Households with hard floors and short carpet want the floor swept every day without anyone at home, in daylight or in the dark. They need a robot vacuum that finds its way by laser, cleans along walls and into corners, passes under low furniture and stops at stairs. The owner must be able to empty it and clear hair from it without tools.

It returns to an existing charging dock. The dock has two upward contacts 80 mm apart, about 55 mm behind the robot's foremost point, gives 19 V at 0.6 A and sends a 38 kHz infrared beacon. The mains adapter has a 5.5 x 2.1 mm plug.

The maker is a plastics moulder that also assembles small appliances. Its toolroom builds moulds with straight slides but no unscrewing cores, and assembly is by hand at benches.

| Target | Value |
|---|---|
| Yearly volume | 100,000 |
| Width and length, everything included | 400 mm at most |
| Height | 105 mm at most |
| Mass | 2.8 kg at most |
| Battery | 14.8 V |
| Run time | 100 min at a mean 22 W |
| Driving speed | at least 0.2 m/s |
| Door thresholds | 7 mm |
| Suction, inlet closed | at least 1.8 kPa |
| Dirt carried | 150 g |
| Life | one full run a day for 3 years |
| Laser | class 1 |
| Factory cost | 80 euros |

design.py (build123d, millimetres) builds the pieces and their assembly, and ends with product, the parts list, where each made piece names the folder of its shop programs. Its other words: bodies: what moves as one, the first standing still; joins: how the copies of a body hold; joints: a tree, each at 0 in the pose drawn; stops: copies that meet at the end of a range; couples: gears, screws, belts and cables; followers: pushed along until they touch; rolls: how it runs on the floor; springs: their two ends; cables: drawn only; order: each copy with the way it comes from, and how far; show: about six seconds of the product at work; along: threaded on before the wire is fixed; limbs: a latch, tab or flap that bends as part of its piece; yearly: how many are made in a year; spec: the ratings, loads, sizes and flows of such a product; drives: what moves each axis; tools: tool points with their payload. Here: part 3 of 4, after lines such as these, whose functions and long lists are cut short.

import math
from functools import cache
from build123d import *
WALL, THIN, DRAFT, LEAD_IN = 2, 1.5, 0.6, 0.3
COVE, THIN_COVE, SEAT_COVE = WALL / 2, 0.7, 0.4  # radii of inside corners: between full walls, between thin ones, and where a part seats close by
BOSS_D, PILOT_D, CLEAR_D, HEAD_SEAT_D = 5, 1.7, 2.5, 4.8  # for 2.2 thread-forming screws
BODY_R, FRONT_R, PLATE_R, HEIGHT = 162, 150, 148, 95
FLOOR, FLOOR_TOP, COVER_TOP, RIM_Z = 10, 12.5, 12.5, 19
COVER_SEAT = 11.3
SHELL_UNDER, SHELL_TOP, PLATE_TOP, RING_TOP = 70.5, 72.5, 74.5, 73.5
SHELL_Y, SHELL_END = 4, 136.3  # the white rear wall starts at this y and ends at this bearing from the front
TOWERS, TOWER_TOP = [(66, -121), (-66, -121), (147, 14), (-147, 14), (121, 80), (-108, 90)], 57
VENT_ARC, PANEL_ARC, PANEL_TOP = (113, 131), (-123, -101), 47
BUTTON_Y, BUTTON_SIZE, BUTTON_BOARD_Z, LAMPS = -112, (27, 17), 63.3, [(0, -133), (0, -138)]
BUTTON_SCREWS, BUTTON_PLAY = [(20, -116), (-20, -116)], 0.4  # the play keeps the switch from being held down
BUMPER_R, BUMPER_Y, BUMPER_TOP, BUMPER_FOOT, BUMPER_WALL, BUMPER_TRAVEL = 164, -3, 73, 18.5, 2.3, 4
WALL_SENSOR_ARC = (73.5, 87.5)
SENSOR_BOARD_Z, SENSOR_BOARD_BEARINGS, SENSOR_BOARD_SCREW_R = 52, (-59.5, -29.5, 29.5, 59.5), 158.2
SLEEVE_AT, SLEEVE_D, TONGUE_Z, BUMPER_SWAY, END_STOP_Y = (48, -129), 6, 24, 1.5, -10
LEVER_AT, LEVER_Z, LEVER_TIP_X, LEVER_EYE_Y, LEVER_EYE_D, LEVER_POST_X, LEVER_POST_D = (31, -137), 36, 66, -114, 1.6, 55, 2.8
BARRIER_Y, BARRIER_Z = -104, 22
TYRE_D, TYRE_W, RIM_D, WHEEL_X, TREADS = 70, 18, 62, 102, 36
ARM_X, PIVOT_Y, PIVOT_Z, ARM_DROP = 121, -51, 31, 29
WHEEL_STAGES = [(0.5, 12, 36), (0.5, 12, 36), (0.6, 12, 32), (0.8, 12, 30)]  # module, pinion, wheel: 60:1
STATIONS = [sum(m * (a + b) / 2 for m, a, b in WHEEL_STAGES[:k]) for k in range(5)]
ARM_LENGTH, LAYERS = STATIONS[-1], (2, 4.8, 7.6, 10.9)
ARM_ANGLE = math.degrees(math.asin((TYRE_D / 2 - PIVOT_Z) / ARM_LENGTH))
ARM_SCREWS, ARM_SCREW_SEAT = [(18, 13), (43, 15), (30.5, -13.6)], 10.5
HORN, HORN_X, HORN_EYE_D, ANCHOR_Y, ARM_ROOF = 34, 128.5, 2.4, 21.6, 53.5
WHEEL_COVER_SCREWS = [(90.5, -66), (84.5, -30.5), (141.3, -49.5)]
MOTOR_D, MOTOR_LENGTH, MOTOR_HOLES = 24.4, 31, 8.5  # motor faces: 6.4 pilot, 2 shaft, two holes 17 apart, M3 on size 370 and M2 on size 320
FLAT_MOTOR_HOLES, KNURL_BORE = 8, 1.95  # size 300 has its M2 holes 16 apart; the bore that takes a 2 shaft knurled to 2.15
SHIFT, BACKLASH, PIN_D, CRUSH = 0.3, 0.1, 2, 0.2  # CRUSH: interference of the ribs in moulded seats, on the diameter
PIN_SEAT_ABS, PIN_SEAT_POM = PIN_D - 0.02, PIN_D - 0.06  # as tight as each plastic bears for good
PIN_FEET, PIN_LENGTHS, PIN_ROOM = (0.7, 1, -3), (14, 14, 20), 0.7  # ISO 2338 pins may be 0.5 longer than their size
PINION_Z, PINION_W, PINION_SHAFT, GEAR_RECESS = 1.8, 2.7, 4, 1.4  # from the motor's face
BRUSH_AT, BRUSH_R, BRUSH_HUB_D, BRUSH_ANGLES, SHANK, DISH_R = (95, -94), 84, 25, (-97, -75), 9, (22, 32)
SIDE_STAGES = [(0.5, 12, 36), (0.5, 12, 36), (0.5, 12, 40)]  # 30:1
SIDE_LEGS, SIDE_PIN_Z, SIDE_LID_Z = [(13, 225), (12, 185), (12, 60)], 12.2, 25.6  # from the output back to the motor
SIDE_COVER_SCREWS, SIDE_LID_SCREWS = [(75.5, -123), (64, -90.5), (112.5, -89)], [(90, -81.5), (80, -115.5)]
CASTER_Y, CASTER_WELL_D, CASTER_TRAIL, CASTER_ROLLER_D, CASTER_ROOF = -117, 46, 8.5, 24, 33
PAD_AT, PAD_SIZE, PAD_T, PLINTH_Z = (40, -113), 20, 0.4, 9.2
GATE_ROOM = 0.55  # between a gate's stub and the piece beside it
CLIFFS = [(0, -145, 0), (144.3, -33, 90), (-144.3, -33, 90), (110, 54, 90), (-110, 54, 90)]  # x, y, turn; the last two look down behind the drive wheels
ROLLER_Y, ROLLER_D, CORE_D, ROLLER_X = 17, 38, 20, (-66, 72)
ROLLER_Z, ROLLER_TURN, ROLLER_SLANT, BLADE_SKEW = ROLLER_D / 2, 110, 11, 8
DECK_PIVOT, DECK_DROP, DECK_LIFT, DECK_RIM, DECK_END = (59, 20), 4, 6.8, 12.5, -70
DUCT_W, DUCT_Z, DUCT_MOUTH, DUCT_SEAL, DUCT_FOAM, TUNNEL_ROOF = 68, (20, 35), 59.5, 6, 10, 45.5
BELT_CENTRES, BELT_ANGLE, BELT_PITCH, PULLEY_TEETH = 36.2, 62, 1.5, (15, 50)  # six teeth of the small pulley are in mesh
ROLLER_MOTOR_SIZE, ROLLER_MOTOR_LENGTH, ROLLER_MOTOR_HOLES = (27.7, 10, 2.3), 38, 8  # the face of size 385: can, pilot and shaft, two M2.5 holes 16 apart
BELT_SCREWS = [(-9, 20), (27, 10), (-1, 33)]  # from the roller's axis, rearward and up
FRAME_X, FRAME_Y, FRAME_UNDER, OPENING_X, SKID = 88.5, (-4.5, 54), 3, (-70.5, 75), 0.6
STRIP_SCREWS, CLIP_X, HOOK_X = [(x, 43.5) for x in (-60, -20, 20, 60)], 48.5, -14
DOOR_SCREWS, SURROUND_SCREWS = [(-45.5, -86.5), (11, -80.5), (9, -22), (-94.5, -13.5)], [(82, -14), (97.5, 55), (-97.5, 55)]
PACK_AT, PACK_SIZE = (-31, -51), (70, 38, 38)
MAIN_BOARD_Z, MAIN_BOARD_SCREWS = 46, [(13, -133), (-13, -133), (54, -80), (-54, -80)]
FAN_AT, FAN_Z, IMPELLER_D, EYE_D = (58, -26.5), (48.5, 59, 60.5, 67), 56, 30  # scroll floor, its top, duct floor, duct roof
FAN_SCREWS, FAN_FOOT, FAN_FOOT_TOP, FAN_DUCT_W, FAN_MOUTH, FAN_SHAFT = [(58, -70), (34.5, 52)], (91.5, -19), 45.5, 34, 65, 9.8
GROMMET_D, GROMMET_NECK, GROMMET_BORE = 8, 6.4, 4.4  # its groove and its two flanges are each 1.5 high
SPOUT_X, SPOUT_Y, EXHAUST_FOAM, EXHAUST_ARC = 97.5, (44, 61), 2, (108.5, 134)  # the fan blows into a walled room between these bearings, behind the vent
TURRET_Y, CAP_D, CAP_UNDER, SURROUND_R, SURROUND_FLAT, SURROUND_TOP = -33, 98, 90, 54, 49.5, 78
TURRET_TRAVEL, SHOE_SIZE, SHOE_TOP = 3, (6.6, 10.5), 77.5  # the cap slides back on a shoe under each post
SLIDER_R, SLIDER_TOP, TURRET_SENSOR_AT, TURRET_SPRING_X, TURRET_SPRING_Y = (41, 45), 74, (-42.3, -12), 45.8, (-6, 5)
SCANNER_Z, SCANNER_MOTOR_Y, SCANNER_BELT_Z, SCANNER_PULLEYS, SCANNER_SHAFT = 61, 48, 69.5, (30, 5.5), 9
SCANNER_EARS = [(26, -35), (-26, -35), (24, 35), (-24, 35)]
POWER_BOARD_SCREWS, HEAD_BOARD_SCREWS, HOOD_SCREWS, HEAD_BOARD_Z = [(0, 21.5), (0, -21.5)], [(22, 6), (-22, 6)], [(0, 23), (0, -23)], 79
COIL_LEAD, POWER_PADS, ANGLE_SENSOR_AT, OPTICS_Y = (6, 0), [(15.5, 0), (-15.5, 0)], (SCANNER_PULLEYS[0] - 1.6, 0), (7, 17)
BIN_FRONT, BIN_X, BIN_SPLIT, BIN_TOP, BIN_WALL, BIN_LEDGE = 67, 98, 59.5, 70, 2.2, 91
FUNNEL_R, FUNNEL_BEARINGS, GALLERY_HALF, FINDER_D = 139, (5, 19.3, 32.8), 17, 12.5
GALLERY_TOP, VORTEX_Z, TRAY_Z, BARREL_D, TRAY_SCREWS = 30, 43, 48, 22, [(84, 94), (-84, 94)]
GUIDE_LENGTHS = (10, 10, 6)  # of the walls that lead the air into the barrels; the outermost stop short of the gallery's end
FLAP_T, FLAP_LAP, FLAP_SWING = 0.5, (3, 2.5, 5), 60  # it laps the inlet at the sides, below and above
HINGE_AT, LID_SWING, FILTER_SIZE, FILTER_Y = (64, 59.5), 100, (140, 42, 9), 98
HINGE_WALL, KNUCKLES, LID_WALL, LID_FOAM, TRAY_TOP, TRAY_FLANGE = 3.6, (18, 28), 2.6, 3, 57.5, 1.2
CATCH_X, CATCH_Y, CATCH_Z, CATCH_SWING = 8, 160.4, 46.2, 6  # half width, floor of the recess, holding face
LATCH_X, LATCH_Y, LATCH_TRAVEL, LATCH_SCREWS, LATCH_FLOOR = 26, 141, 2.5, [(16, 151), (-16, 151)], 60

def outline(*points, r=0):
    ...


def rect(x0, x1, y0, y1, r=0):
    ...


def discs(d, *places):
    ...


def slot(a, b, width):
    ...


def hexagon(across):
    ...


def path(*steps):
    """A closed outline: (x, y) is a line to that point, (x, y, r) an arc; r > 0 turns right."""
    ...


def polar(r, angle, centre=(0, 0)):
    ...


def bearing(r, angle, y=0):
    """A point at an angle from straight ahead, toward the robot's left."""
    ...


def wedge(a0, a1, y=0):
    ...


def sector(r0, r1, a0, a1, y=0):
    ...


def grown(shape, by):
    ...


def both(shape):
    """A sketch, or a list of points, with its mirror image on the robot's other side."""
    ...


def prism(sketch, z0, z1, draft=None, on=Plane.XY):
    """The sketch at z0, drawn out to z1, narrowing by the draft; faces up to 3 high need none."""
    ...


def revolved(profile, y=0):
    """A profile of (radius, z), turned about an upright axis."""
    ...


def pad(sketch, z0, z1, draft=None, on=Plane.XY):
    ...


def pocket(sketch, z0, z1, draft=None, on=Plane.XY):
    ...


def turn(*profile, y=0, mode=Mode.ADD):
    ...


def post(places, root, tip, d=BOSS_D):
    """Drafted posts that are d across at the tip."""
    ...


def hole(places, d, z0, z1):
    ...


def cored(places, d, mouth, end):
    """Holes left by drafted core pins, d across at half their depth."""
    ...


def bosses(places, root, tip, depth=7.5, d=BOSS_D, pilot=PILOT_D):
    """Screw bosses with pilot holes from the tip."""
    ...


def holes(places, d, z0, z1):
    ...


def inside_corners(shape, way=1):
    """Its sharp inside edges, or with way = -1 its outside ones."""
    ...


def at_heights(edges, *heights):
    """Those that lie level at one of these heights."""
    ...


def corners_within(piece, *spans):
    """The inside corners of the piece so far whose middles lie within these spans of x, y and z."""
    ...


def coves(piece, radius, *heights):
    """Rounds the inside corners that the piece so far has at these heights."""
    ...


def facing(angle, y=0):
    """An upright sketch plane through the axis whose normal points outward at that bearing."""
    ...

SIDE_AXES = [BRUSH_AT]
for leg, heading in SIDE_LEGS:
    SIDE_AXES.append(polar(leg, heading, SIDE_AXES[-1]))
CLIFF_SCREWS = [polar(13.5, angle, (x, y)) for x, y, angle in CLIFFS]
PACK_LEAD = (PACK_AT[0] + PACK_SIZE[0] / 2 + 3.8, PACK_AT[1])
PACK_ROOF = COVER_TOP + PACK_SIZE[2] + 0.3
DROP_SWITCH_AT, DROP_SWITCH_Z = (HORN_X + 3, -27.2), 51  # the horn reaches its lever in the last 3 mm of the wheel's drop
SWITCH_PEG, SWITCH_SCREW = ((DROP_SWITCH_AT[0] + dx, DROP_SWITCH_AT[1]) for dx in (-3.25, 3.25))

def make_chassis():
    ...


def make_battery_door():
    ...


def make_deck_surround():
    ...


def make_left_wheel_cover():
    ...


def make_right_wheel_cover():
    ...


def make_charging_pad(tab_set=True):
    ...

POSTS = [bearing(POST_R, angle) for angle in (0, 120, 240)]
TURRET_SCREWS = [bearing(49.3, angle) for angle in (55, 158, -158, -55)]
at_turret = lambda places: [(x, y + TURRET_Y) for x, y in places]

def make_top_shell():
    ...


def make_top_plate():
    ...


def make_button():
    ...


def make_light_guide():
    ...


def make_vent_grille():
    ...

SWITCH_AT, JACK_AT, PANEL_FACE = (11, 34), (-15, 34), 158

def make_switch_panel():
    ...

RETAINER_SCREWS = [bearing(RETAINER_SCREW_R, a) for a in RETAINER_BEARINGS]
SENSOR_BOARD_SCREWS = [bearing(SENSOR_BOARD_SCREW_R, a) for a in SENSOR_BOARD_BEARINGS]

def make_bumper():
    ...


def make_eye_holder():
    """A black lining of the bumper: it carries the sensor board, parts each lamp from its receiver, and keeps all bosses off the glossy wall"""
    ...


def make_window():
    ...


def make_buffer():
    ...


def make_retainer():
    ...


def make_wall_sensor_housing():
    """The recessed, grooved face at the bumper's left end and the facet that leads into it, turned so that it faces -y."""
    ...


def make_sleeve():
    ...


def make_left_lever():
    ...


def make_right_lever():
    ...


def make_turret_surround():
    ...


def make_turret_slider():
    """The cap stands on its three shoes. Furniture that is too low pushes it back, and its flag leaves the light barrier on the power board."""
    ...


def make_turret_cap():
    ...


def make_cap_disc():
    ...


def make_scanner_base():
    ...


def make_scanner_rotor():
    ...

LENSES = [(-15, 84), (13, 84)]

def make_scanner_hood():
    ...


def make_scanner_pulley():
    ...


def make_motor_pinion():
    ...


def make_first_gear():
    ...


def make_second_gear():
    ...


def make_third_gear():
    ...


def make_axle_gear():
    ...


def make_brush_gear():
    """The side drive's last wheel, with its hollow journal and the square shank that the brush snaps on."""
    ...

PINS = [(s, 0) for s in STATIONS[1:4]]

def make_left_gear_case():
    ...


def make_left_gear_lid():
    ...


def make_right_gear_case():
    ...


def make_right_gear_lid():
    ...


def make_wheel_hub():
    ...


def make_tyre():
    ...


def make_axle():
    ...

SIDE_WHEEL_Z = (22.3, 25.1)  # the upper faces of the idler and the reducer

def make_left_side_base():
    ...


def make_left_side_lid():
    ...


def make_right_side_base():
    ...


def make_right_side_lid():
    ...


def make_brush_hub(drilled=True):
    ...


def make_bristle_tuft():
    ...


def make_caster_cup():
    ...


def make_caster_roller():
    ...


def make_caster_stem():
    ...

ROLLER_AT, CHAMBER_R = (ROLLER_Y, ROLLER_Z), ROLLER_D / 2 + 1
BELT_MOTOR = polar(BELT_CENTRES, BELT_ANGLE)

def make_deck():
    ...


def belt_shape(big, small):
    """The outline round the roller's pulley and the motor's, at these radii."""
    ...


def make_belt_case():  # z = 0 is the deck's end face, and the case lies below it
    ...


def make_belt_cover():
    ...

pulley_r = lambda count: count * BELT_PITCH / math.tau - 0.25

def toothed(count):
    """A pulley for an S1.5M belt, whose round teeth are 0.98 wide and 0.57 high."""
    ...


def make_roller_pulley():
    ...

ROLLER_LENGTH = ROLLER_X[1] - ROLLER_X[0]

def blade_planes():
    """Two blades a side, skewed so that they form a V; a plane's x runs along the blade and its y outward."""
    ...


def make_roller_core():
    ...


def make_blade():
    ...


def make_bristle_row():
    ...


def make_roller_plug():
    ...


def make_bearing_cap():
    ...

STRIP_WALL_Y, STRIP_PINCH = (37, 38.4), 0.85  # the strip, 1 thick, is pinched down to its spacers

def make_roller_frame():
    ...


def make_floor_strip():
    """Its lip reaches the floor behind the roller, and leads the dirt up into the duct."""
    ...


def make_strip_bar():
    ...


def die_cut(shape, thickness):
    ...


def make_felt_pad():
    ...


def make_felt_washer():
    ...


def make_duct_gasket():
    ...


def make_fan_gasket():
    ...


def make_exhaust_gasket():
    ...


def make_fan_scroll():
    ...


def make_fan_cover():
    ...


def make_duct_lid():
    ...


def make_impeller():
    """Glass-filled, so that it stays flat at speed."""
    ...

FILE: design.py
# ---------------------------------------------------------------- dust bin

FUNNELS = both([bearing(FUNNEL_R, 180 - a) for a in FUNNEL_BEARINGS])
BIN_GATE = (0, 96)


def bin_shape(by=0, wings=True):
    room = rect(-BIN_X - by, BIN_X + by, BIN_FRONT - by, 170)
    if wings:
        room += wedge(SHELL_END + 0.25, 359.75 - SHELL_END, -by / math.sin(math.radians(SHELL_END))) & rect(-130, 130, 90, 170)
    return room & discs(2 * (BODY_R + by))


def mouth_shape(by, wings=True):
    """The bin's outline behind the catch's recess."""
    return bin_shape(by, wings) & rect(-130, 130, 0, CATCH_Y + by)


def bin_body(by):
    """The bin's outside, or with by < 0 the room in it."""
    top = BIN_SPLIT - by
    body = prism(bin_shape(by, False), top, FLOOR - by) + prism(bin_shape(by), top, RIM_Z + 0.3 - by)
    body -= revolved(outline((141 + by * 0.15, FLOOR - by), (141, 5), (170, 5), (170, 18.3 - by * 1.04)))
    body -= prism(both(rect(BIN_LEDGE - 0.3 + by, 120, 60, 110.5 - by)), 5, FLOOR_TOP - by, 0)
    ramp = prism(outline((124.5, FLOOR - by), (124.5, 5), (170, 5), (170, 21.5 - by)), -60, 60, 0, Plane.YZ)
    return body - (ramp & prism(both(outline((0, 124), (31 - by, 124), (48 - by, 168), (0, 168))), 5, 25))


def gallery(by=0):
    """The outline of the six cells that catch the fine dust under the cyclones."""
    half, last = GALLERY_HALF + by, FUNNEL_BEARINGS[-1]
    return sector(FUNNEL_R - half, FUNNEL_R + half, 180 - last, 180 + last) + discs(2 * half, FUNNELS[2], FUNNELS[5])

def make_bin():
    heel = polar(9.5, LID_SWING + 89.4, polar(BIN_FRONT - HINGE_AT[0], LID_SWING, HINGE_AT))  # the open lid lies on it
    walls = gallery() - gallery(-1.6)
    for angle in (-26.1, -12.2, 0, 12.2, 26.1):
        walls += rect(-0.8, 0.8, FUNNEL_R - 16, FUNNEL_R + 16).rotate(Axis.Z, angle)
    with BuildPart() as piece:
        add(bin_body(0))
        add(bin_body(-BIN_WALL) & prism(rect(-130, 130, BIN_FRONT + HINGE_WALL, CATCH_Y - BIN_WALL), BIN_SPLIT + 1, FLOOR), mode=Mode.SUBTRACT)
        fillet(corners_within(piece, (-130, 130), (60, 170), (FLOOR + 1, 22)).filter_by(lambda edge: edge.length > 25 and abs(abs(edge.center().X) - BIN_LEDGE) > 1), COVE)  # round its floor
        pocket(mouth_shape(-1), BIN_SPLIT, TRAY_TOP - TRAY_FLANGE)  # rebate for the filter tray and its gasket
        add(prism(walls, FLOOR + 1, GALLERY_TOP) & bin_body(-1))
        add([hole([BIN_GATE], 7, FLOOR, FLOOR + 0.4), hole([(0, 112)], 4.5, FLOOR, FLOOR + 0.8)], mode=Mode.SUBTRACT)
        pocket(rect(-DUCT_W / 2, DUCT_W / 2, *DUCT_Z, 2), -BIN_FRONT + 1, -BIN_FRONT - 5, 0, Plane.XZ)
        # The catch's recess and lug, and the hinge knuckles
        pocket(rect(-CATCH_X - 0.4, CATCH_X + 0.4, CATCH_Y, 170), CATCH_Z - 8, BIN_SPLIT, 0)
        pad(outline((CATCH_Y, CATCH_Z), (CATCH_Y + 1.1, CATCH_Z), (CATCH_Y + 1.1, CATCH_Z + 0.8), (CATCH_Y, CATCH_Z + 3)), -3.7, 3.7, 0, Plane.YZ)
        knuckle = discs(5.4, HINGE_AT) + outline(heel, (heel[0], BIN_SPLIT - 2), (BIN_FRONT + 0.5, BIN_SPLIT - 10.5), (BIN_FRONT + 0.5, BIN_SPLIT), HINGE_AT, (HINGE_AT[0], heel[1]))
        bands = both(rect(*KNUCKLES, 50, 70))
        gussets = both(rect(KNUCKLES[0] + 0.3, KNUCKLES[0] + 3, 50, 70) + rect(KNUCKLES[1] - 3, KNUCKLES[1] - 0.3, 50, 70))
        add(prism(knuckle, -30, 30, 0, Plane.YZ) & (prism(gussets, BIN_SPLIT, 45) + prism(bands, BIN_SPLIT, BIN_SPLIT - 3, DRAFT) + prism(bands, BIN_SPLIT, BIN_SPLIT + 3)))
        pocket(discs(PIN_SEAT_ABS, HINGE_AT), -30, 30, 0, Plane.YZ)
    return piece.part


def latch_room(by):
    return rect(-LATCH_X - 0.3 - by, LATCH_X + 0.3 + by, LATCH_Y - 0.3 - by, 170) + rect(-9 - by, 9 + by, LATCH_Y - 12 - by, 150)


def lid_outlet():
    return prism(rect(FAN_AT[0] - FAN_DUCT_W / 2, FAN_AT[0] + FAN_DUCT_W / 2, BIN_SPLIT + THIN, FAN_Z[3]), 1 - BIN_FRONT, -BIN_FRONT - 3, 0, Plane.XZ)


def catch_window():
    return prism(rect(-4, 4, CATCH_Z - 0.2, CATCH_Z + 3.3), -CATCH_Y, -CATCH_Y - 2.5, 0, Plane.XZ)


def make_bin_lid():
    under = BIN_TOP - BIN_WALL
    edge = BODY_R - 0.3
    outside = revolved(path((0, 50), (170, 50), (170, 69), (edge + 0.2, 70), (edge - 3.3, RING_TOP, -3.5), (PLATE_R + 0.5, RING_TOP), (PLATE_R + 0.4, BIN_TOP), (0, BIN_TOP)))
    inside = revolved(path((0, 50), (170, 50), (170, 69), (edge + 0.2 - BIN_WALL, 70), (edge - 3.3, RING_TOP - BIN_WALL, BIN_WALL - 3.5), (PLATE_R + 2.5, RING_TOP - BIN_WALL), (PLATE_R + 2.4, under), (0, under)))
    with BuildPart() as piece:
        add(prism(bin_shape(), BIN_SPLIT, 75) & outside)
        room = (prism(mouth_shape(-LID_WALL), BIN_SPLIT, 75) & inside) - prism(latch_room(THIN), 76, LATCH_FLOOR)
        ribs = both(sum((rect(-0.9, 0.9, PLATE_R - 6, 170).rotate(Axis.Z, a) for a in (15, 40)), rect(26, 27.8, 60, 88) + rect(6, 7.8, 60, 88) + rect(16, 17.8, 60, 88) + rect(BIN_X - 5, 110, 84.1, 85.9)))
        add(room - prism(ribs, 75, BIN_SPLIT, DRAFT), mode=Mode.SUBTRACT)
        # The latch's pocket, the outlet to the fan, the catch and the hinge knuckle
        pocket(latch_room(0) & discs(2 * (BODY_R - 2)), LATCH_FLOOR + THIN, 76, -DRAFT)
        pocket(rect(-LATCH_X - 0.3, LATCH_X + 0.3, 150, 170), 66, 76, -DRAFT)
        add(post([(0, LATCH_SCREWS[0][1])], LATCH_FLOOR + 1, LATCH_FLOOR + 4, 3.6))
        holes(LATCH_SCREWS, BOSS_D + 0.4, LATCH_FLOOR, LATCH_FLOOR + THIN)
        pad(rect(-CATCH_X, CATCH_X, CATCH_Y + 0.1, CATCH_Y + 1.3), BIN_SPLIT, CATCH_Z - 2.7)
        pocket(outline((CATCH_Y, CATCH_Z - 2.7), (CATCH_Y + 0.8, CATCH_Z - 2.7), (CATCH_Y, CATCH_Z - 1)), -CATCH_X, CATCH_X, 0, Plane.YZ)
        add([lid_outlet(), catch_window()], mode=Mode.SUBTRACT)
        pad(discs(5.4, HINGE_AT) + outline(HINGE_AT, (BIN_FRONT + 0.5, BIN_SPLIT), (BIN_FRONT + 0.5, BIN_SPLIT + 4), (HINGE_AT[0], BIN_SPLIT + 2.6)), 0.2 - KNUCKLES[0], KNUCKLES[0] - 0.2, 0, Plane.YZ)
        pocket(discs(PIN_D + 0.15, HINGE_AT), -30, 30, 0, Plane.YZ)
    return piece.part


def insert_shape(by=0):
    return mouth_shape(-BIN_WALL - 0.45 + by, False) & rect(-130, 130, BIN_FRONT + HINGE_WALL + 0.45 - by, 170)


FLAP_LEAN = math.radians(DRAFT)  # it lies on the inside of the bin's front wall
FLAP_PLANE = Plane((0, BIN_FRONT + HINGE_WALL + (BIN_SPLIT + 1 - DUCT_Z[1]) * math.tan(FLAP_LEAN), DUCT_Z[1]), x_dir=(-1, 0, 0), z_dir=(0, math.cos(FLAP_LEAN), math.sin(FLAP_LEAN)))


def inlet_flap_shape():
    side, below, above = FLAP_LAP
    return rect(-DUCT_W / 2 - side, DUCT_W / 2 + side, DUCT_Z[0] - DUCT_Z[1] - below, above, 2)


def make_inlet_flap():
    """Stuck on along its upper edge; the suction bends it inward, and it falls shut when the fan stops"""
    with BuildPart() as piece:
        pad(inlet_flap_shape(), 0, FLAP_T, 0, FLAP_PLANE)
    return piece.part


def make_funnel_plate():
    """Six cyclones on a deck that closes the cells. The air comes in through the comb, which keeps hair back, and enters each barrel on a tangent."""
    deck, r, last = GALLERY_TOP + 1.3, BARREL_D / 2, FUNNEL_BEARINGS[-1]
    at_barrels = lambda *shapes: both(Sketch([shape.rotate(Axis.Z, -a).face() for shape, a in zip(shapes, FUNNEL_BEARINGS)]))
    inlets = at_barrels(*[rect(r - 5.4, r, FUNNEL_R - r - 2, FUNNEL_R - 1)] * len(FUNNEL_BEARINGS))
    guides = at_barrels(*[rect(r - 2, r + 1.3, FUNNEL_R - length, FUNNEL_R - 1) for length in GUIDE_LENGTHS])
    comb = Sketch([rect(-1, 1, FUNNEL_R - GALLERY_HALF - 1, FUNNEL_R - GALLERY_HALF + 2.6).rotate(Axis.Z, a).face() for a in range(-int(last), int(last) + 1, 2)])
    with BuildPart() as piece:
        pad(gallery(), GALLERY_TOP + 0.1, VORTEX_Z, 1)
        pocket(gallery(-1.4), VORTEX_Z, deck, 1)
        pad(discs(BARREL_D + 2.8, *FUNNELS) + guides + rect(-3, 3, FUNNEL_R - 6, FUNNEL_R + 5) - inlets, deck, VORTEX_Z, 1)
        add([prism(discs(BARREL_D + 1, at), GALLERY_TOP + 0.1, 22, 21) for at in FUNNELS])
        coves(piece, THIN_COVE, deck, GALLERY_TOP + 0.1)
        add([prism(discs(BARREL_D + 0.2, *FUNNELS), VORTEX_Z, deck, 1), prism(discs(BARREL_D - 0.6, *FUNNELS), deck, 21, 21), prism(comb, VORTEX_Z, deck, 1)], mode=Mode.SUBTRACT)
    return piece.part


def make_vortex_plate():
    """It roofs the cyclones and closes the tray's underside, so all air reaches the filter through its six tubes."""
    with BuildPart() as piece:
        pad(insert_shape(-0.25), TRAY_Z, VORTEX_Z)  # its gate's stub clears the bin
        pocket(grown(insert_shape(-1.65 - COVE), COVE), TRAY_Z, VORTEX_Z + THIN)
        coves(piece, THIN_COVE, VORTEX_Z + THIN)
        pad(gallery(-1.5) - gallery(-2.6) - discs(2 * FUNNEL_R - 10), VORTEX_Z, VORTEX_Z - 1)  # a tongue that places the funnel plate for welding
        pad(discs(FINDER_D + 2.2, *FUNNELS), VORTEX_Z, GALLERY_TOP + 2)
        fillet(at_heights(inside_corners(piece.part), VORTEX_Z).filter_by(lambda edge: edge.is_closed), THIN_COVE)
        pocket(discs(FINDER_D + 0.15, *FUNNELS), VORTEX_Z + THIN, GALLERY_TOP + 2)
        add(post(TRAY_SCREWS, VORTEX_Z + 1, TRAY_Z, HEAD_SEAT_D + 2.6))
        add([hole(TRAY_SCREWS, CLEAR_D, VORTEX_Z, TRAY_Z), prism(discs(HEAD_SEAT_D, *TRAY_SCREWS), VORTEX_Z, TRAY_Z - THIN)], mode=Mode.SUBTRACT)
    return piece.part


def filter_shape(by=0):
    length, width, _ = FILTER_SIZE
    return rect(-length / 2 - by, length / 2 + by, FILTER_Y - width / 2 - by, FILTER_Y + width / 2 + by)


def make_filter_tray():
    """With the vortex plate and the cyclones screwed under it, it lifts out by its grip as one, and leaves the dirt open"""
    bars = both(rect(21, 24, 0, 170))
    with BuildPart() as piece:
        pad(insert_shape(0.1), TRAY_TOP, TRAY_Z)
        pad(mouth_shape(-1.2) & rect(-130, 130, BIN_FRONT + 1 + GATE_ROOM, 170), TRAY_TOP, TRAY_TOP - TRAY_FLANGE)  # closes the whole mouth, so all air goes through the filter; its gate is on the front edge
        pocket(insert_shape(-1.3), TRAY_TOP, TRAY_Z + THIN)
        pad(filter_shape(1.7), TRAY_Z + 1, TRAY_TOP)
        pad(rect(-25, 25, FUNNEL_R - 0.8, FUNNEL_R + 0.8, 0.7), TRAY_Z + 1, LATCH_FLOOR - 1)
        add(post(TRAY_SCREWS, TRAY_Z + 1, TRAY_TOP - 2))
        coves(piece, THIN_COVE, TRAY_Z + THIN)
        pocket(filter_shape(0.055), TRAY_Z + THIN, TRAY_TOP, -DRAFT)
        coves(piece, SEAT_COVE, TRAY_Z + THIN)
        pocket(filter_shape(-4) - bars, TRAY_Z, TRAY_Z + THIN)
        add(cored(TRAY_SCREWS, PILOT_D, TRAY_Z, TRAY_TOP - 3.5), mode=Mode.SUBTRACT)
    return piece.part


def lid_gasket_shape():
    """It lies on the filter tray and is a little wider than the bin's rebate, so it seals the tray against both the lid and the bin."""
    return mouth_shape(-0.9) - mouth_shape(-4.3, False)


def make_lid_gasket():
    return die_cut(lid_gasket_shape(), LID_FOAM)


def make_latch():
    top = rect(-LATCH_X, LATCH_X, LATCH_Y, 170, 2) & discs(2 * (BODY_R - 0.1))
    foot, nose = 66 + LATCH_TRAVEL, LATCH_Y - 11
    with BuildPart() as piece:
        pad(top, foot, PLATE_TOP)
        fillet(piece.edges().group_by(Axis.Z)[-1].sort_by(Axis.Y)[-1], 3)
        pocket(grown(grown(top, -1.6 - COVE) & discs(2 * (BODY_R - 2.6 - COVE)), COVE), foot, PLATE_TOP - 1.6)
        coves(piece, THIN_COVE, PLATE_TOP - 1.6)
        pocket(slot((-4, LATCH_SCREWS[0][1] + 1), (4, LATCH_SCREWS[0][1] + 1), 1.2), PLATE_TOP, PLATE_TOP - 0.3)
        pad(rect(-8, 8, nose, LATCH_Y + 1), foot - 0.1, foot + 1.7)
        pad(outline((nose, foot + 1), (nose, foot + 1.9), (nose + 3.5, SHELL_TOP - 0.3), (nose + 5, SHELL_TOP - 0.3), (nose + 5, foot + 1)), -8, 8, 0, Plane.YZ)  # the catch
        bosses(LATCH_SCREWS, PLATE_TOP - 1, LATCH_FLOOR, 10)
        add(post([(0, LATCH_SCREWS[0][1])], PLATE_TOP - 1, foot + 1, 3.6))
    return piece.part


# ---------------------------------------------------------------- bare circuit boards

# Where each lead plugs into the main board; the sockets of the left side have their twins on the right.
# Plugs of one series and pin count have one pin-out, so a lead in the wrong socket does no harm.
PLUG_PITCH = {"VH": 3.96, "EH": 2.5, "PH": 2, "ZH": 1.5, "GH": 1.25, "SH": 1}  # JST series
TWIN_SOCKETS = {"wheel": ("PH", (41, -79.5), 0), "drop switch": ("ZH", (55, -88), 90), "brush": ("PH", (55, -95), 90), "pad": ("EH", (55, -103), 90),
                "barrier": ("ZH", (55, -111), 90), "cliff": ("ZH", (48, -121), 90), "rear cliff": ("ZH", (48, -100), 90)}  # series, place, direction of the row of pins
SOCKETS = {"battery": ("VH", (8, -86), 180), "switch": ("VH", (-4, -86), 0), "jack": ("EH", (-42, -89), 0), "fan": ("PH", (27, -80), 0), "roller": ("PH", (-18, -85), 0),
           "scanner motor": ("SH", (-29, -87), 0), "scanner": ("ZH", (-28, -79.5), 0), "front cliff": ("ZH", (0, -134), 0), "button": ("SH", (41, -126.5), 90), "bumper": ("GH", (-29, -134.5), 0),
           **{f"{side} {name}": (series, (s * x, y), row) for side, s in (("left", 1), ("right", -1)) for name, (series, (x, y), row) in TWIN_SOCKETS.items()}}
BUMPER_SOCKET, WALL_SOCKET, SENSOR_SOCKET_R, BUTTON_SOCKET, SCANNER_SOCKET = 13.3, 43, 157.7, (21.5, -126.5), (-42.5, 0)
SENSOR_BOARD_ARC, SENSOR_BOARD_R = 67.8, (151.5, 161)


def main_board_shape():
    return both(outline((0, -75), (60, -75), (60, -114), (42, -138), (0, -138))) - discs(2.7, *MAIN_BOARD_SCREWS)


def sensor_board_shape():
    return sector(*SENSOR_BOARD_R, -SENSOR_BOARD_ARC, SENSOR_BOARD_ARC) - discs(2.5, *SENSOR_BOARD_SCREWS)


def button_board_shape():
    return rect(-25, 25, -143, -104, 2) - discs(2.5, *BUTTON_SCREWS)


def power_board_shape():
    return discs(67) + rect(-46.5, 0, -16, 8) - discs(24) - discs(2.5, *POWER_BOARD_SCREWS)


def head_board_shape():
    return (discs(61) & rect(-40, 40, -19, 19)) - discs(2.5, *HEAD_BOARD_SCREWS)


def make_main_board():
    return die_cut(main_board_shape(), 1.6)


def make_sensor_board():
    return die_cut(sensor_board_shape(), 1.2)


def make_button_board():
    return die_cut(button_board_shape(), 1.2)


def make_power_board():
    return die_cut(power_board_shape(), 1)


def make_head_board():
    return die_cut(head_board_shape(), 1)


# ---------------------------------------------------------------- springs

# An extension spring's lengths are taken inside its loops, which bear on the near edge of the eye and on the far side of the post.
WHEEL_LOOPS, LEVER_LOOPS = (PIVOT_Y + HORN_EYE_D / 2, ANCHOR_Y + BOSS_D / 2), (LEVER_AT[0] + LEVER_EYE_D / 2, LEVER_POST_X + LEVER_POST_D / 2)
# With its initial tension it pulls 8.9 N, which is 5.6 N at the tyre; the rated drive adds 3.3 N, and the body's 9.8 N a wheel keeps the arm on its stop.
WHEEL_SPRING = dict(wire=0.8, outer=7.5, active_coils=50, free_length=52.5, fitted_length=WHEEL_LOOPS[1] - WHEEL_LOOPS[0], ends="hooks", initial_tension=3)
LEVER_SPRING = dict(wire=0.4, outer=4, active_coils=28, free_length=18, fitted_length=LEVER_LOOPS[1] - LEVER_LOOPS[0], ends="hooks")
TURRET_SPRING = dict(wire=0.3, outer=2.8, active_coils=16, free_length=14.5, fitted_length=TURRET_SPRING_Y[1] - TURRET_SPRING_Y[0], ends="closed")
LATCH_SPRING = dict(wire=0.5, outer=5.5, active_coils=7, free_length=15, fitted_length=PLATE_TOP - 1.6 - LATCH_FLOOR - THIN, ends="closed")


def coil(spring):
    return die_cut(discs(spring["outer"]) - discs(spring["outer"] - 2 * spring["wire"]), spring["fitted_length"])


def make_wheel_spring():
    return coil(WHEEL_SPRING)


def make_lever_spring():
    return coil(LEVER_SPRING)


def make_turret_spring():
    return coil(TURRET_SPRING)


def make_latch_spring():
    return coil(LATCH_SPRING)


# ---------------------------------------------------------------- bought parts

def pan_screw(d, length, head, high, point):
    with BuildPart() as piece:
        turn((0, -length), (0.2 if point > 1 else d / 2 - point, -length), (d / 2, point - length), (d / 2, 0), (head / 2, 0), (head / 2, high * 0.55), (head / 3, high), (0, high))
        pocket(rect(-head / 4, head / 4, -0.25, 0.25) + rect(-0.25, 0.25, -head / 4, head / 4), high, high * 0.45)
    return piece.part


def tapping_screw(d, length):
    return pan_screw(d, length, round(1.9 * d, 1), 0.83 * d, 0.8 * d)


def dowel(d, length):
    with BuildPart() as piece:
        pad(discs(d), 0, length, 0)
        chamfer(piece.edges().filter_by(GeomType.CIRCLE), d / 10)
    return piece.part


def ring(bore, outside, width):
    return die_cut(discs(outside) - discs(bore), width)


def motor_case(length, thread=2, pitch=MOTOR_HOLES, encoder=False, size=(MOTOR_D, 6.4, 2)):
    can, pilot, shaft = size
    with BuildPart() as piece:
        pad(discs(can), 0, -length, 0)
        chamfer(piece.edges().filter_by(GeomType.CIRCLE), 0.5)
        pad(discs(pilot), 0, 1.3)
        if encoder:  # the Hall board, and the cap over the eight-pole magnet
            pad(discs(22), -length, -length - 2.5)
            pad(discs(14), -length, -length - 7.5, 0)
        holes([(0, 0)], shaft + 0.06, -length + 1, 2)
        holes([(pitch, 0), (-pitch, 0)], thread, -1.5 - thread, 0)
    return piece.part


def motor_rotor(length, shaft, d=2):
    with BuildPart() as piece:
        turn((0, 1.1 - length), (d / 2, 1.1 - length), (d / 2, shaft - 0.2), (d / 2 - 0.2, shaft), (0, shaft))
    return piece.part


def make_battery():
    length, width, high = PACK_SIZE
    with BuildPart() as piece:
        pad(rect(-width / 2, width / 2, 0, high, 9.3), -length / 2, length / 2, 0, Plane.YZ)
        fillet(piece.edges().filter_by(Axis.X, reverse=True), 1)
        pad(rect(length / 2 - 1, length / 2 + 6.8, -6, 6), high / 2, high - 1.2, 0)  # its connector
        pocket(blades().translate((PACK_LEAD[0] - PACK_AT[0], 0)), high - 1.2, high - 8.2, 0)
    return piece.part


def blades():
    return sum((rect(-2, 2, y - 0.3, y + 0.3) for y in (-3.5, 3.5)), rect(-2, 2, -0.3, 0.3))


def make_battery_socket():
    """Snaps into the bay's roof, which is z = 0; the pack is pushed on to its three blades."""
    with BuildPart() as piece:
        pad(rect(-3.5, 3.5, -7.5, 7.5), -1.2, 0)
        pad(rect(-2.85, 2.85, -5.95, 5.95), 0, 5.7, 0)
        pad(both(outline((2.8, WALL + 0.05), (3.35, WALL + 0.05), (2.8, 5.5))), -3, 3, 0, Plane.XZ)
        pad(blades(), -1.2, -7.5, 0)
    return piece.part


def make_motor_pulley():
    with BuildPart() as piece:
        pad(toothed(PULLEY_TEETH[0]), -5.8, -10.8, 0)
        pad(discs(9.5), -5, -5.8)
        pad(discs(9.5), -10.8, -11.4)
        holes([(0, 0)], ROLLER_MOTOR_SIZE[2] - 0.02, -12, 0)
    return piece.part


def make_grommet():
    with BuildPart() as piece:
        pad(discs(GROMMET_D) - discs(GROMMET_BORE), -THIN, 2 * THIN, 0)
        pocket(discs(GROMMET_D) - discs(GROMMET_NECK), 0, THIN)
    return piece.part


def make_roller_belt():
    big, small = pulley_r(PULLEY_TEETH[1]), pulley_r(PULLEY_TEETH[0])
    return die_cut(belt_shape(big + 0.62, small + 0.62) - belt_shape(big + 0.02, small + 0.02), 4)


def make_scanner_belt():
    big, small = SCANNER_PULLEYS
    lean = math.degrees(math.acos((big - small) / SCANNER_MOTOR_Y))
    motor = (0, SCANNER_MOTOR_Y)
    a, b, c, d = polar(big, 90 - lean), polar(small, 90 - lean, motor), polar(small, 90 + lean, motor), polar(big, 90 + lean)
    with BuildPart() as piece:
        with BuildLine() as loop:
            Line(a, b)
            ThreePointArc(b, polar(small, 90, motor), c)
            Line(c, d)
            ThreePointArc(d, (0, -big), a)
        with BuildSketch(Plane(origin=a, z_dir=Vector(b) - Vector(a))):
            Circle(0.73)
        sweep(path=loop.wire())
    return piece.part


def make_cliff_sensor():
    with BuildPart() as piece:
        pad(rect(-10, 10, -2.6, 2.6), 0, 12, 0)
        pad(slot((8, 0), (13.5, 0), 5.2) - discs(CLEAR_D, (13.5, 0)), 8, 9.5)
        pad(discs(3.8, (5.5, 0), (-5.5, 0)), 0, -1.8)
        fillet(piece.edges().group_by(Axis.Z)[0], 1.5)
    return piece.part


def make_wall_sensor():
    with BuildPart() as piece:
        pad(rect(-4, 4, -8, 8), -3, 0)
        pad(discs(3, (0, 5), (0, -5)), 0, 3)
        fillet(piece.edges().group_by(Axis.Z)[-1], 1.2)
    return piece.part


def make_light_barrier():
    with BuildPart() as piece:
        pad(rect(-3, 3, -5, 5), 0, 11, 0)
        pocket(rect(-3, 3, -1.5, 1.5), 3, 11, 0)
        pad(slot((0, 3), (0, 10), 6) - discs(CLEAR_D, (0, 10)), 0, THIN)
        pad(discs(1.6), 0, -1.5)
    return piece.part


def make_angle_sensor():
    with BuildPart() as piece:
        pad(rect(-3.3, 3.3, -1.4, 1.4), 0, 3.7, 0)
        pocket(rect(-1.2, 1.2, -2, 2), 1, 4)
    return piece.part


def make_link_receiver():
    with BuildPart() as piece:
        turn((0, 70.5), (1.9, 70.5), (1.9, 71.5), (1.5, 71.5), (1.5, 74), (0, 75.5, -1.5))
    return piece.part


def make_optics():
    with BuildPart() as piece:
        pad(rect(-19, 19, *OPTICS_Y, 1), 0, 8, 0)
        pad(discs(6, *[(-x, z - HEAD_BOARD_Z - 1) for x, z in LENSES]), -17, -26.5, 0, Plane.XZ)
    return piece.part


SWITCH_HINGE, SWITCH_FREE = (-5.5, 5.4), 20  # subminiature microswitch: 12.8 x 6.5 x 5.8, two holes 6.5 apart


def make_drop_switch():
    with BuildPart() as piece:
        pad(rect(-6.4, 6.4, -1.5, 5) + rect(-6.4, -4.6, 4, 6.2) - discs(2.1, (3.25, 0), (-3.25, 0)) - discs(0.85, SWITCH_HINGE), 0, 5.8, 0)
        pocket(rect(-6.4, -4.6, 4.9, 6.2), 1.05, 4.75, 0)
    return piece.part


def make_drop_lever():
    with BuildPart() as piece:
        pad(discs(0.8, SWITCH_HINGE), 0, 5.8, 0)
        pad(slot(SWITCH_HINGE, polar(12.6, SWITCH_FREE, SWITCH_HINGE), 0.3), 1.1, 4.7, 0)
    return piece.part


def make_start_switch():
    with BuildPart() as piece:
        pad(rect(-3, 3, -3, 3), 0, 3.5, 0)
        holes([(0, 0)], 3.55, 1.7, 3.5)
    return piece.part


def make_main_switch():
    with BuildPart() as piece:
        pad(rect(-10.5, 10.5, -7.5, 7.5), 0, 2)
        pad(rect(-9.5, 9.5, -6.35, 6.35), 0, -11, 0)
        pad(rect(-3.9, -3.1, -2.4, 2.4) + rect(3.1, 3.9, -2.4, 2.4), -11, -17, 0)
        pad(both(outline((9.4, -THIN - 0.05), (10, -THIN - 0.05), (9.4, -8))), -2, 2, 0, Plane.XZ)  # snap wings
        pad(outline((-8.3, 2), (8.3, 2), (8.3, 5), (0, 3), (-8.3, 2.2)), -5, 5, 0, Plane.XZ)
    return piece.part


def make_charging_socket():
    with BuildPart() as piece:
        turn((0, -13), (3.25, -13), (3.25, -8), (4, -8), (4, 0), (5, 0), (5, 2), (2.9, 2), (2.9, -7), (1, -7), (1, 0), (0, 0))
    return piece.part


def make_filter():
    length, width, high = FILTER_SIZE
    with BuildPart() as piece:
        pad(filter_shape(0.08) - filter_shape(-2), 0, high, 0)
        folds = [(FILTER_Y - width / 2 + 1.5 + k * (width - 3) / 20, 0.3 + k % 2 * (high - 3)) for k in range(21)]
        pad(outline(*folds, *[(y, z + 2) for y, z in folds[::-1]]), 1 - length / 2, length / 2 - 1, 0, Plane.YZ)
    return piece.part


# ---------------------------------------------------------------- places

SIDES = (1, -1)
up = lambda places, z: [Pos(x, y, z) * Rot(180, 0, 0) for x, y in places]  # screws driven from below
down = lambda places, z: [Pos(x, y, z) for x, y in places]
BUMPER, TURRET, FAN, CASTER = Pos(0, BUMPER_Y, 0), Pos(0, TURRET_Y, 0), Pos(*FAN_AT, 0), Pos(0, CASTER_Y, 0)
ARMS = [Plane((s * ARM_X, PIVOT_Y, PIVOT_Z), x_dir=(0, *polar(1, ARM_ANGLE)), z_dir=(s, 0, 0)).location for s in SIDES]
WHEELS = [arm * Pos(ARM_LENGTH, 0, WHEEL_X - ARM_X) for arm in ARMS]
BELT = Plane.YZ.offset(DECK_END).location * Pos(*ROLLER_AT, 0)
ROLLER = BELT * Pos(0, 0, ROLLER_X[0] - DECK_END) * Rot(0, 0, ROLLER_TURN)
PANEL = Rot(0, 0, sum(PANEL_ARC) / 2) * facing(0).location
WALL_SENSOR = BUMPER * Rot(0, 0, sum(WALL_SENSOR_ARC) / 2)
SIDE_POINTS = [[(s * x, y) for x, y in SIDE_AXES] for s in SIDES]
SIDE_MOTOR_Z, STRIP_Z = SIDE_LID_Z + THIN, FRAME_UNDER + 1.6


def phases(points, stages, first=0):
    """How far each gear of a train is turned so that its teeth mesh, from the output back to the motor."""
    turns = [first]
    for (a, b), (_, pinion, wheel) in zip(zip(points, points[1:]), stages[::-1]):
        heading = math.degrees(math.atan2(b[1] - a[1], b[0] - a[0]))
        turns.append(heading + 180 + ((heading - turns[-1]) * wheel / 360 % 1 + 0.5) * 360 / pinion)
    return turns


ARM_PHASES = phases([(s, 0) for s in STATIONS[::-1]], WHEEL_STAGES)[::-1]
SIDE_PHASES = [phases(points, SIDE_STAGES, angle) for points, angle in zip(SIDE_POINTS, BRUSH_ANGLES)]
arm_gear = lambda k, z: [arm * Pos(STATIONS[k], 0, z) * Rot(0, 0, ARM_PHASES[k]) for arm in ARMS]
side_gear = lambda k, z: [Pos(*points[k], z) * Rot(0, 0, turns[k]) for points, turns in zip(SIDE_POINTS, SIDE_PHASES)]
FLIP = Rot(180, 0, 0)
SIDE_MOTORS = [Pos(*points[3], SIDE_MOTOR_Z) * Rot(0, 0, s * (SIDE_LEGS[2][1] + 90)) * FLIP for s, points in zip(SIDES, SIDE_POINTS)]
WHEEL_MOTORS = [arm * Rot(0, 0, 90) for arm in ARMS]
ROLLER_MOTOR = BELT * Pos(*BELT_MOTOR, 0) * Rot(0, 0, BELT_ANGLE + 90) * FLIP
FAN_MOTOR, SCANNER_MOTOR = Pos(*FAN_AT, FAN_Z[0]), TURRET * Pos(0, SCANNER_MOTOR_Y, SCANNER_Z)
DROP_SWITCHES = [Pos(*DROP_SWITCH_AT, DROP_SWITCH_Z) * Rot(0, 0, 180), Pos(-DROP_SWITCH_AT[0], DROP_SWITCH_AT[1], DROP_SWITCH_Z + 5.8) * FLIP]
on_motor = lambda motor, wall=THIN, pitch=MOTOR_HOLES: [motor * Pos(s * pitch, 0, wall) for s in SIDES]
turret_spring_end = lambda s, end: [s * TURRET_SPRING_X, TURRET_Y + TURRET_SPRING_Y[end], SHELL_TOP + TURRET_SPRING["outer"] / 2 + 0.05]
mirror_x = lambda places, s: [(s * x, y) for x, y in places]

# Each size of screw, with the places of each set
FASTENERS = {
    "Screw": {
        **{f"arm {k}": [ARMS[k] * Pos(a, s * b, ARM_SCREW_SEAT) for a, b in ARM_SCREWS] for k, s in enumerate(SIDES)},
        **{f"side lid {k}": down(mirror_x(SIDE_LID_SCREWS, s), SIDE_MOTOR_Z) for k, s in enumerate(SIDES)},
        "wheel covers": up(both(WHEEL_COVER_SCREWS), COVER_SEAT), "side covers": up(both(SIDE_COVER_SCREWS), COVER_SEAT),
        "door": up(DOOR_SCREWS, COVER_SEAT), "surround": up(SURROUND_SCREWS, COVER_SEAT), "cliffs": down(CLIFF_SCREWS, FLOOR_TOP + 9.5),
        "levers": down(both([LEVER_AT]), LEVER_Z + 3.7),
        "barriers": down(both([(LEVER_AT[0], BARRIER_Y + 10)]), BARRIER_Z + THIN), "main board": down(MAIN_BOARD_SCREWS, MAIN_BOARD_Z + 1.6),
        "fan": down(FAN_SCREWS, FAN_Z[2] + THIN + 0.5), "scanner": up(at_turret(SCANNER_EARS), SCANNER_Z),
        "retainer": [BUMPER * p for p in up(RETAINER_SCREWS, BUMPER_FOOT - WALL)], "belt cover": [BELT * p for p in up(BELT_SCREWS[2:], -13.8)],
        "latch": up(LATCH_SCREWS, LATCH_FLOOR - 0.5)},
    "Short screw": {
        "button board": up(BUTTON_SCREWS, BUTTON_BOARD_Z), "sensor board": [BUMPER * p for p in down(SENSOR_BOARD_SCREWS, SENSOR_BOARD_Z + 1.2)],
        "power board": down(at_turret(POWER_BOARD_SCREWS), SCANNER_Z + 2.5), "head board": down(at_turret(HEAD_BOARD_SCREWS), HEAD_BOARD_Z + 1),
        "hood": up(at_turret(HOOD_SCREWS), 73), "strip": up(STRIP_SCREWS, FRAME_UNDER + 0.6),
        "turret": up(at_turret(TURRET_SCREWS), SHELL_UNDER - 0.7), "tray": up(TRAY_SCREWS, TRAY_Z - THIN)},
    "Post screw": {"posts": up(at_turret(POSTS), SHOE_TOP - WALL), "sleeves": down(both([SLEEVE_AT]), TONGUE_Z + 3.5)},
    "Belt case screw": {"belt case": [BELT * p for p in up(BELT_SCREWS[:2], -13.8)]},
    "Case screw": {"case": up(TOWERS, TOWER_TOP - WALL)},
    "Switch screw": {"drop switches": down(both([SWITCH_SCREW]), DROP_SWITCH_Z + 5.8)},
    "Motor screw": {**{f"side motor {k}": on_motor(SIDE_MOTORS[k]) for k in (0, 1)}, "fan motor": on_motor(FAN_MOTOR), "scanner motor": on_motor(SCANNER_MOTOR, pitch=FLAT_MOTOR_HOLES)},
    "Large motor screw": {f"wheel motor {k}": on_motor(WHEEL_MOTORS[k]) for k in (0, 1)},
    "Roller motor screw": {"roller motor": on_motor(ROLLER_MOTOR, WALL, ROLLER_MOTOR_HOLES)},
}


def places(piece):
    return [place for group in FASTENERS[piece].values() for place in group]


def screws(*sets):
    """The copies' names in these sets of screws."""
    return [f"{piece}-{k + 1}" for piece, groups in FASTENERS.items() for k, name in enumerate(n for n, group in groups.items() for _ in group) if name in sets]


if __name__ == "__main__":
    def copies(shape, at):
        return [place * shape for place in at]

    pinion, first_gear, hub = make_motor_pinion(), make_first_gear(), make_brush_hub()
    pin_places = [[arm * Pos(*at, foot) for at, foot in zip(PINS, PIN_FEET)] for arm in ARMS]
    wheel_bearings = [arm * Pos(ARM_LENGTH, 0, z) for arm in ARMS for z in (-7, 2.5)]
    assembly = Compound(children=[
        Pos() * make_chassis(),  # Chassis-1
        Pos() * make_battery_door(),  # Battery door-1
        Pos() * make_deck_surround(),  # Deck surround-1
        Pos() * make_left_wheel_cover(),  # Left wheel cover-1
        Pos() * make_right_wheel_cover(),  # Right wheel cover-1
        *copies(make_charging_pad(), down(both([PAD_AT]), 0)),  # Charging pad
        *copies(make_cliff_sensor(), [Pos(x, y, FLOOR_TOP) * Rot(0, 0, angle) for x, y, angle in CLIFFS]),  # Cliff sensor
        Pos(*PACK_AT, COVER_TOP) * make_battery(),  # Battery-1
        Pos(*PACK_LEAD, PACK_ROOF) * make_battery_socket(),  # Battery socket-1
        Pos(0, 0, MAIN_BOARD_Z) * make_main_board(),  # Main board-1
        Pos() * make_top_shell(),  # Top shell-1
        Pos() * make_top_plate(),  # Top plate-1
        Pos() * make_button(),  # Button-1
        Pos() * make_light_guide(),  # Light guide-1
        Pos(0, 0, BUTTON_BOARD_Z) * make_button_board(),  # Button board-1
        Pos(0, BUTTON_Y, BUTTON_BOARD_Z + 1.2) * make_start_switch(),  # Start switch-1
        Pos(0, BUTTON_Y, BUTTON_BOARD_Z + 3.2) * die_cut(discs(3.5), 2.3),  # Start plunger-1
        Rot(0, 0, sum(VENT_ARC) / 2) * make_vent_grille(),  # Vent grille-1
        Rot(0, 0, sum(PANEL_ARC) / 2) * make_switch_panel(),  # Switch panel-1
        PANEL * Pos(*SWITCH_AT, PANEL_FACE) * make_main_switch(),  # Main switch-1
        PANEL * Pos(*JACK_AT, PANEL_FACE) * make_charging_socket(),  # Charging socket-1
        PANEL * Pos(*JACK_AT, PANEL_FACE - THIN - 4) * die_cut(hexagon(13) - discs(8), 4),  # Socket nut-1
        BUMPER * make_bumper(),  # Bumper-1
        BUMPER * make_eye_holder(),  # Eye holder-1
        BUMPER * make_window(),  # Window-1
        BUMPER * make_buffer(),  # Buffer-1
        BUMPER * make_retainer(),  # Retainer-1
        WALL_SENSOR * make_wall_sensor_housing(),  # Wall sensor housing-1
        WALL_SENSOR * facing(0).location * Pos(12.5, 46, 154.5) * make_wall_sensor(),  # Wall sensor-1
        BUMPER * Pos(0, 0, SENSOR_BOARD_Z + 1.2) * Rot(0, 180, 0) * make_sensor_board(),  # Sensor board-1
        *copies(make_sleeve(), down(both([SLEEVE_AT]), TONGUE_Z - 0.2)),  # Sleeve
        Pos(*LEVER_AT, LEVER_Z) * make_left_lever(),  # Left lever-1
        Pos(-LEVER_AT[0], LEVER_AT[1], LEVER_Z) * make_right_lever(),  # Right lever-1
        *copies(make_lever_spring(), [Pos(s * LEVER_LOOPS[0], LEVER_EYE_Y, LEVER_Z + 1.5) * Rot(0, s * 90, 0) for s in SIDES]),  # Lever spring
        *copies(make_light_barrier(), down(both([(LEVER_AT[0], BARRIER_Y)]), BARRIER_Z)),  # Light barrier
        *copies(ring(2.7, 6, 0.5), down(both([LEVER_AT]), LEVER_Z + 3.2) + down(LATCH_SCREWS, LATCH_FLOOR - 0.5) + down(FAN_SCREWS, FAN_Z[2] + THIN)),  # Washer
        ARMS[0] * make_left_gear_case(),  # Left gear case-1
        ARMS[1] * make_right_gear_case(),  # Right gear case-1
        ARMS[0] * make_left_gear_lid(),  # Left gear lid-1
        ARMS[1] * make_right_gear_lid(),  # Right gear lid-1
        *copies(motor_case(MOTOR_LENGTH, 3, encoder=True), WHEEL_MOTORS),  # Wheel motor
        *copies(motor_rotor(MOTOR_LENGTH, PINION_SHAFT), WHEEL_MOTORS),  # Wheel motor rotor
        *copies(pinion, arm_gear(0, PINION_Z) + [p * FLIP for p in side_gear(3, SIDE_MOTOR_Z - PINION_Z)]),  # Motor pinion
        *copies(first_gear, arm_gear(1, LAYERS[0]) + [p * FLIP for p in side_gear(2, SIDE_WHEEL_Z[1]) + side_gear(1, SIDE_WHEEL_Z[0])]),  # First gear
        *copies(make_second_gear(), arm_gear(2, LAYERS[1])),  # Second gear
        *copies(make_third_gear(), arm_gear(3, LAYERS[2])),  # Third gear
        *copies(make_axle_gear(), arm_gear(4, LAYERS[3])),  # Axle gear
        *copies(dowel(PIN_D, PIN_LENGTHS[0]), pin_places[0][:2] + pin_places[1][:2] + down(SIDE_POINTS[0][1:3] + SIDE_POINTS[1][1:3], SIDE_PIN_Z)),  # Gear pin
        *copies(dowel(PIN_D, PIN_LENGTHS[2]), [row[2] for row in pin_places]),  # Long gear pin
        *copies(ring(6.9, 11, 5), wheel_bearings),  # Wheel bearing
        *copies(ring(5, 6.9, 5), wheel_bearings),  # Wheel bearing ring
        *copies(make_wheel_hub(), WHEELS),  # Wheel hub
        *copies(make_tyre(), WHEELS),  # Tyre
        *copies(make_axle(), [wheel * Pos(0, 0, 2.5) * FLIP for wheel in WHEELS]),  # Axle
        *copies(make_wheel_spring(), [Pos(s * HORN_X, WHEEL_LOOPS[0], PIVOT_Z + HORN) * Rot(-90, 0, 0) for s in SIDES]),  # Wheel spring
        *copies(make_drop_switch(), DROP_SWITCHES),  # Drop switch
        *copies(make_drop_lever(), DROP_SWITCHES),  # Drop lever
        Pos() * make_left_side_base(),  # Left side base-1
        Pos() * make_right_side_base(),  # Right side base-1
        Pos() * make_left_side_lid(),  # Left side lid-1
        Pos() * make_right_side_lid(),  # Right side lid-1
        *copies(motor_case(18), SIDE_MOTORS),  # Side motor
        *copies(motor_rotor(18, PINION_SHAFT), SIDE_MOTORS),  # Side motor rotor
        *copies(make_brush_gear(), side_gear(0, 0)),  # Brush gear
        *copies(hub, side_gear(0, 0)),  # Brush hub
        *copies(make_bristle_tuft(), [p * Rot(0, 0, 120 * k) for p in side_gear(0, 0) for k in range(3)]),  # Bristle tuft
        CASTER * make_caster_cup(),  # Caster cup-1
        CASTER * Pos(0, -CASTER_TRAIL, CASTER_ROLLER_D / 2) * Rot(0, 90, 0) * make_caster_roller(),  # Caster roller-1
        CASTER * Pos(-13, -CASTER_TRAIL, CASTER_ROLLER_D / 2) * Rot(0, 90, 0) * dowel(2.5, 26),  # Caster pin-1
        CASTER * Pos(0, 0, 42.1) * make_caster_stem(),  # Caster stem-1
        Pos() * make_deck(),  # Deck-1
        BELT * make_belt_case(),  # Belt case-1
        BELT * make_belt_cover(),  # Belt cover-1
        ROLLER_MOTOR * motor_case(ROLLER_MOTOR_LENGTH, 2.5, ROLLER_MOTOR_HOLES, size=ROLLER_MOTOR_SIZE),  # Roller motor-1
        ROLLER_MOTOR * motor_rotor(ROLLER_MOTOR_LENGTH, 11.4, ROLLER_MOTOR_SIZE[2]),  # Roller motor rotor-1
        BELT * Pos(*BELT_MOTOR, 0) * make_motor_pulley(),  # Motor pulley-1
        BELT * Rot(0, 0, ROLLER_TURN) * make_roller_pulley(),  # Roller pulley-1
        BELT * Pos(0, 0, -10.3) * make_roller_belt(),  # Roller belt-1
        BELT * Pos(0, 0, -3.5) * ring(10.6, 16, 5),  # Roller bearing-1
        BELT * Pos(0, 0, -3.5) * ring(8, 10.6, 5),  # Roller bearing ring-1
        BELT * Pos(0, 0, 2.5) * make_felt_washer(),  # Felt washer-1
        ROLLER * make_roller_core(),  # Roller core-1
        *copies(make_blade(), [ROLLER * plane.location for plane in blade_planes()]),  # Blade
        *copies(make_bristle_row(), [ROLLER, ROLLER * Rot(0, 0, 180)]),  # Bristle row
        ROLLER * Pos(0, 0, ROLLER_LENGTH) * make_roller_plug(),  # Roller plug-1
        BELT * Pos(0, 0, 76.5 - DECK_END) * make_bearing_cap(),  # Bearing cap-1
        Pos() * make_roller_frame(),  # Roller frame-1
        Pos(0, 0, STRIP_Z) * make_floor_strip(),  # Floor strip-1
        Pos(0, 0, STRIP_Z + STRIP_PINCH) * make_strip_bar(),  # Strip bar-1
        *copies(make_felt_pad(), down(both([(81.5, 40)]), FRAME_UNDER - SKID - 1)),  # Felt pad
        Pos(0, DUCT_MOUTH + DUCT_FOAM, 0) * Rot(90, 0, 0) * make_duct_gasket(),  # Duct gasket-1
        FAN * make_fan_scroll(),  # Fan scroll-1
        FAN * make_fan_cover(),  # Fan cover-1
        FAN * make_duct_lid(),  # Duct lid-1
        FAN * make_impeller(),  # Impeller-1
        FAN_MOTOR * motor_case(20),  # Fan motor-1
        FAN_MOTOR * motor_rotor(20, FAN_SHAFT),  # Fan motor rotor-1
        Pos(FAN_AT[0], FAN_MOUTH + 3, 0) * Rot(90, 0, 0) * make_fan_gasket(),  # Fan gasket-1
        Plane.YZ.offset(SPOUT_X).location * make_exhaust_gasket(),  # Exhaust gasket-1
        *copies(make_grommet(), down(FAN_SCREWS, FAN_Z[1]) + down([FAN_FOOT], FAN_FOOT_TOP - THIN)),  # Grommet
        TURRET * make_turret_surround(),  # Turret surround-1
        TURRET * make_turret_slider(),  # Turret slider-1
        *copies(make_turret_spring(), [Pos(*turret_spring_end(s, 0)) * Rot(-90, 0, 0) for s in SIDES]),  # Turret spring
        TURRET * make_turret_cap(),  # Turret cap-1
        TURRET * Pos(0, 0, HEIGHT - 0.5) * make_cap_disc(),  # Cap disc-1
        TURRET * make_scanner_base(),  # Scanner base-1
        TURRET * make_scanner_rotor(),  # Scanner rotor-1
        TURRET * make_scanner_hood(),  # Scanner hood-1
        TURRET * Pos(0, 0, 66) * ring(23.8, 32, 7),  # Scanner bearing-1
        TURRET * Pos(0, 0, 66) * ring(20, 23.8, 7),  # Scanner bearing ring-1
        TURRET * Pos(0, 0, SCANNER_Z + THIN) * make_power_board(),  # Power board-1
        TURRET * Pos(0, 0, HEAD_BOARD_Z) * make_head_board(),  # Head board-1
        TURRET * Pos(0, 0, HEAD_BOARD_Z + 1) * make_optics(),  # Optics-1
        *copies(make_angle_sensor(), down(at_turret([ANGLE_SENSOR_AT, TURRET_SENSOR_AT]), SCANNER_Z + 2.5)),  # Angle sensor
        TURRET * make_link_receiver(),  # Link receiver-1
        *copies(ring(7, 18, 1.5), [TURRET * Pos(0, 0, z) for z in (73, 75.2)]),  # Power coil
        SCANNER_MOTOR * motor_case(12.3, pitch=FLAT_MOTOR_HOLES),  # Scanner motor-1
        SCANNER_MOTOR * motor_rotor(12.3, SCANNER_SHAFT),  # Scanner motor rotor-1
        TURRET * Pos(0, SCANNER_MOTOR_Y, 0) * make_scanner_pulley(),  # Scanner pulley-1
        TURRET * Pos(0, 0, SCANNER_BELT_Z) * make_scanner_belt(),  # Scanner belt-1
        Pos() * make_bin(),  # Bin-1
        Pos() * make_bin_lid(),  # Bin lid-1
        Pos(-KNUCKLES[1], *HINGE_AT) * Rot(0, 90, 0) * dowel(PIN_D, 2 * KNUCKLES[1]),  # Hinge pin-1
        Pos() * make_inlet_flap(),  # Inlet flap-1
        Pos() * make_funnel_plate(),  # Funnel plate-1
        Pos() * make_vortex_plate(),  # Vortex plate-1
        Pos() * make_filter_tray(),  # Filter tray-1
        Pos(0, 0, TRAY_TOP) * make_lid_gasket(),  # Lid gasket-1
        Pos(0, 0, TRAY_Z + THIN) * die_cut(filter_shape(-0.5), 0.3),  # Mesh-1
        Pos(0, 0, TRAY_Z + THIN + 0.3) * make_filter(),  # Filter-1
        Pos() * make_latch(),  # Latch-1
        Pos(0, LATCH_SCREWS[0][1], LATCH_FLOOR + THIN) * make_latch_spring(),  # Latch spring-1
        *copies(tapping_screw(2.2, 8), places("Screw")),  # Screw
        *copies(tapping_screw(2.2, 6.5), places("Short screw")),  # Short screw
        *copies(tapping_screw(2.2, 13), places("Post screw")),  # Post screw
        *copies(tapping_screw(2.2, 19), places("Belt case screw")),  # Belt case screw
        *copies(tapping_screw(2.9, 9.5), places("Case screw")),  # Case screw
        *copies(tapping_screw(2, 10), places("Switch screw")),  # Switch screw
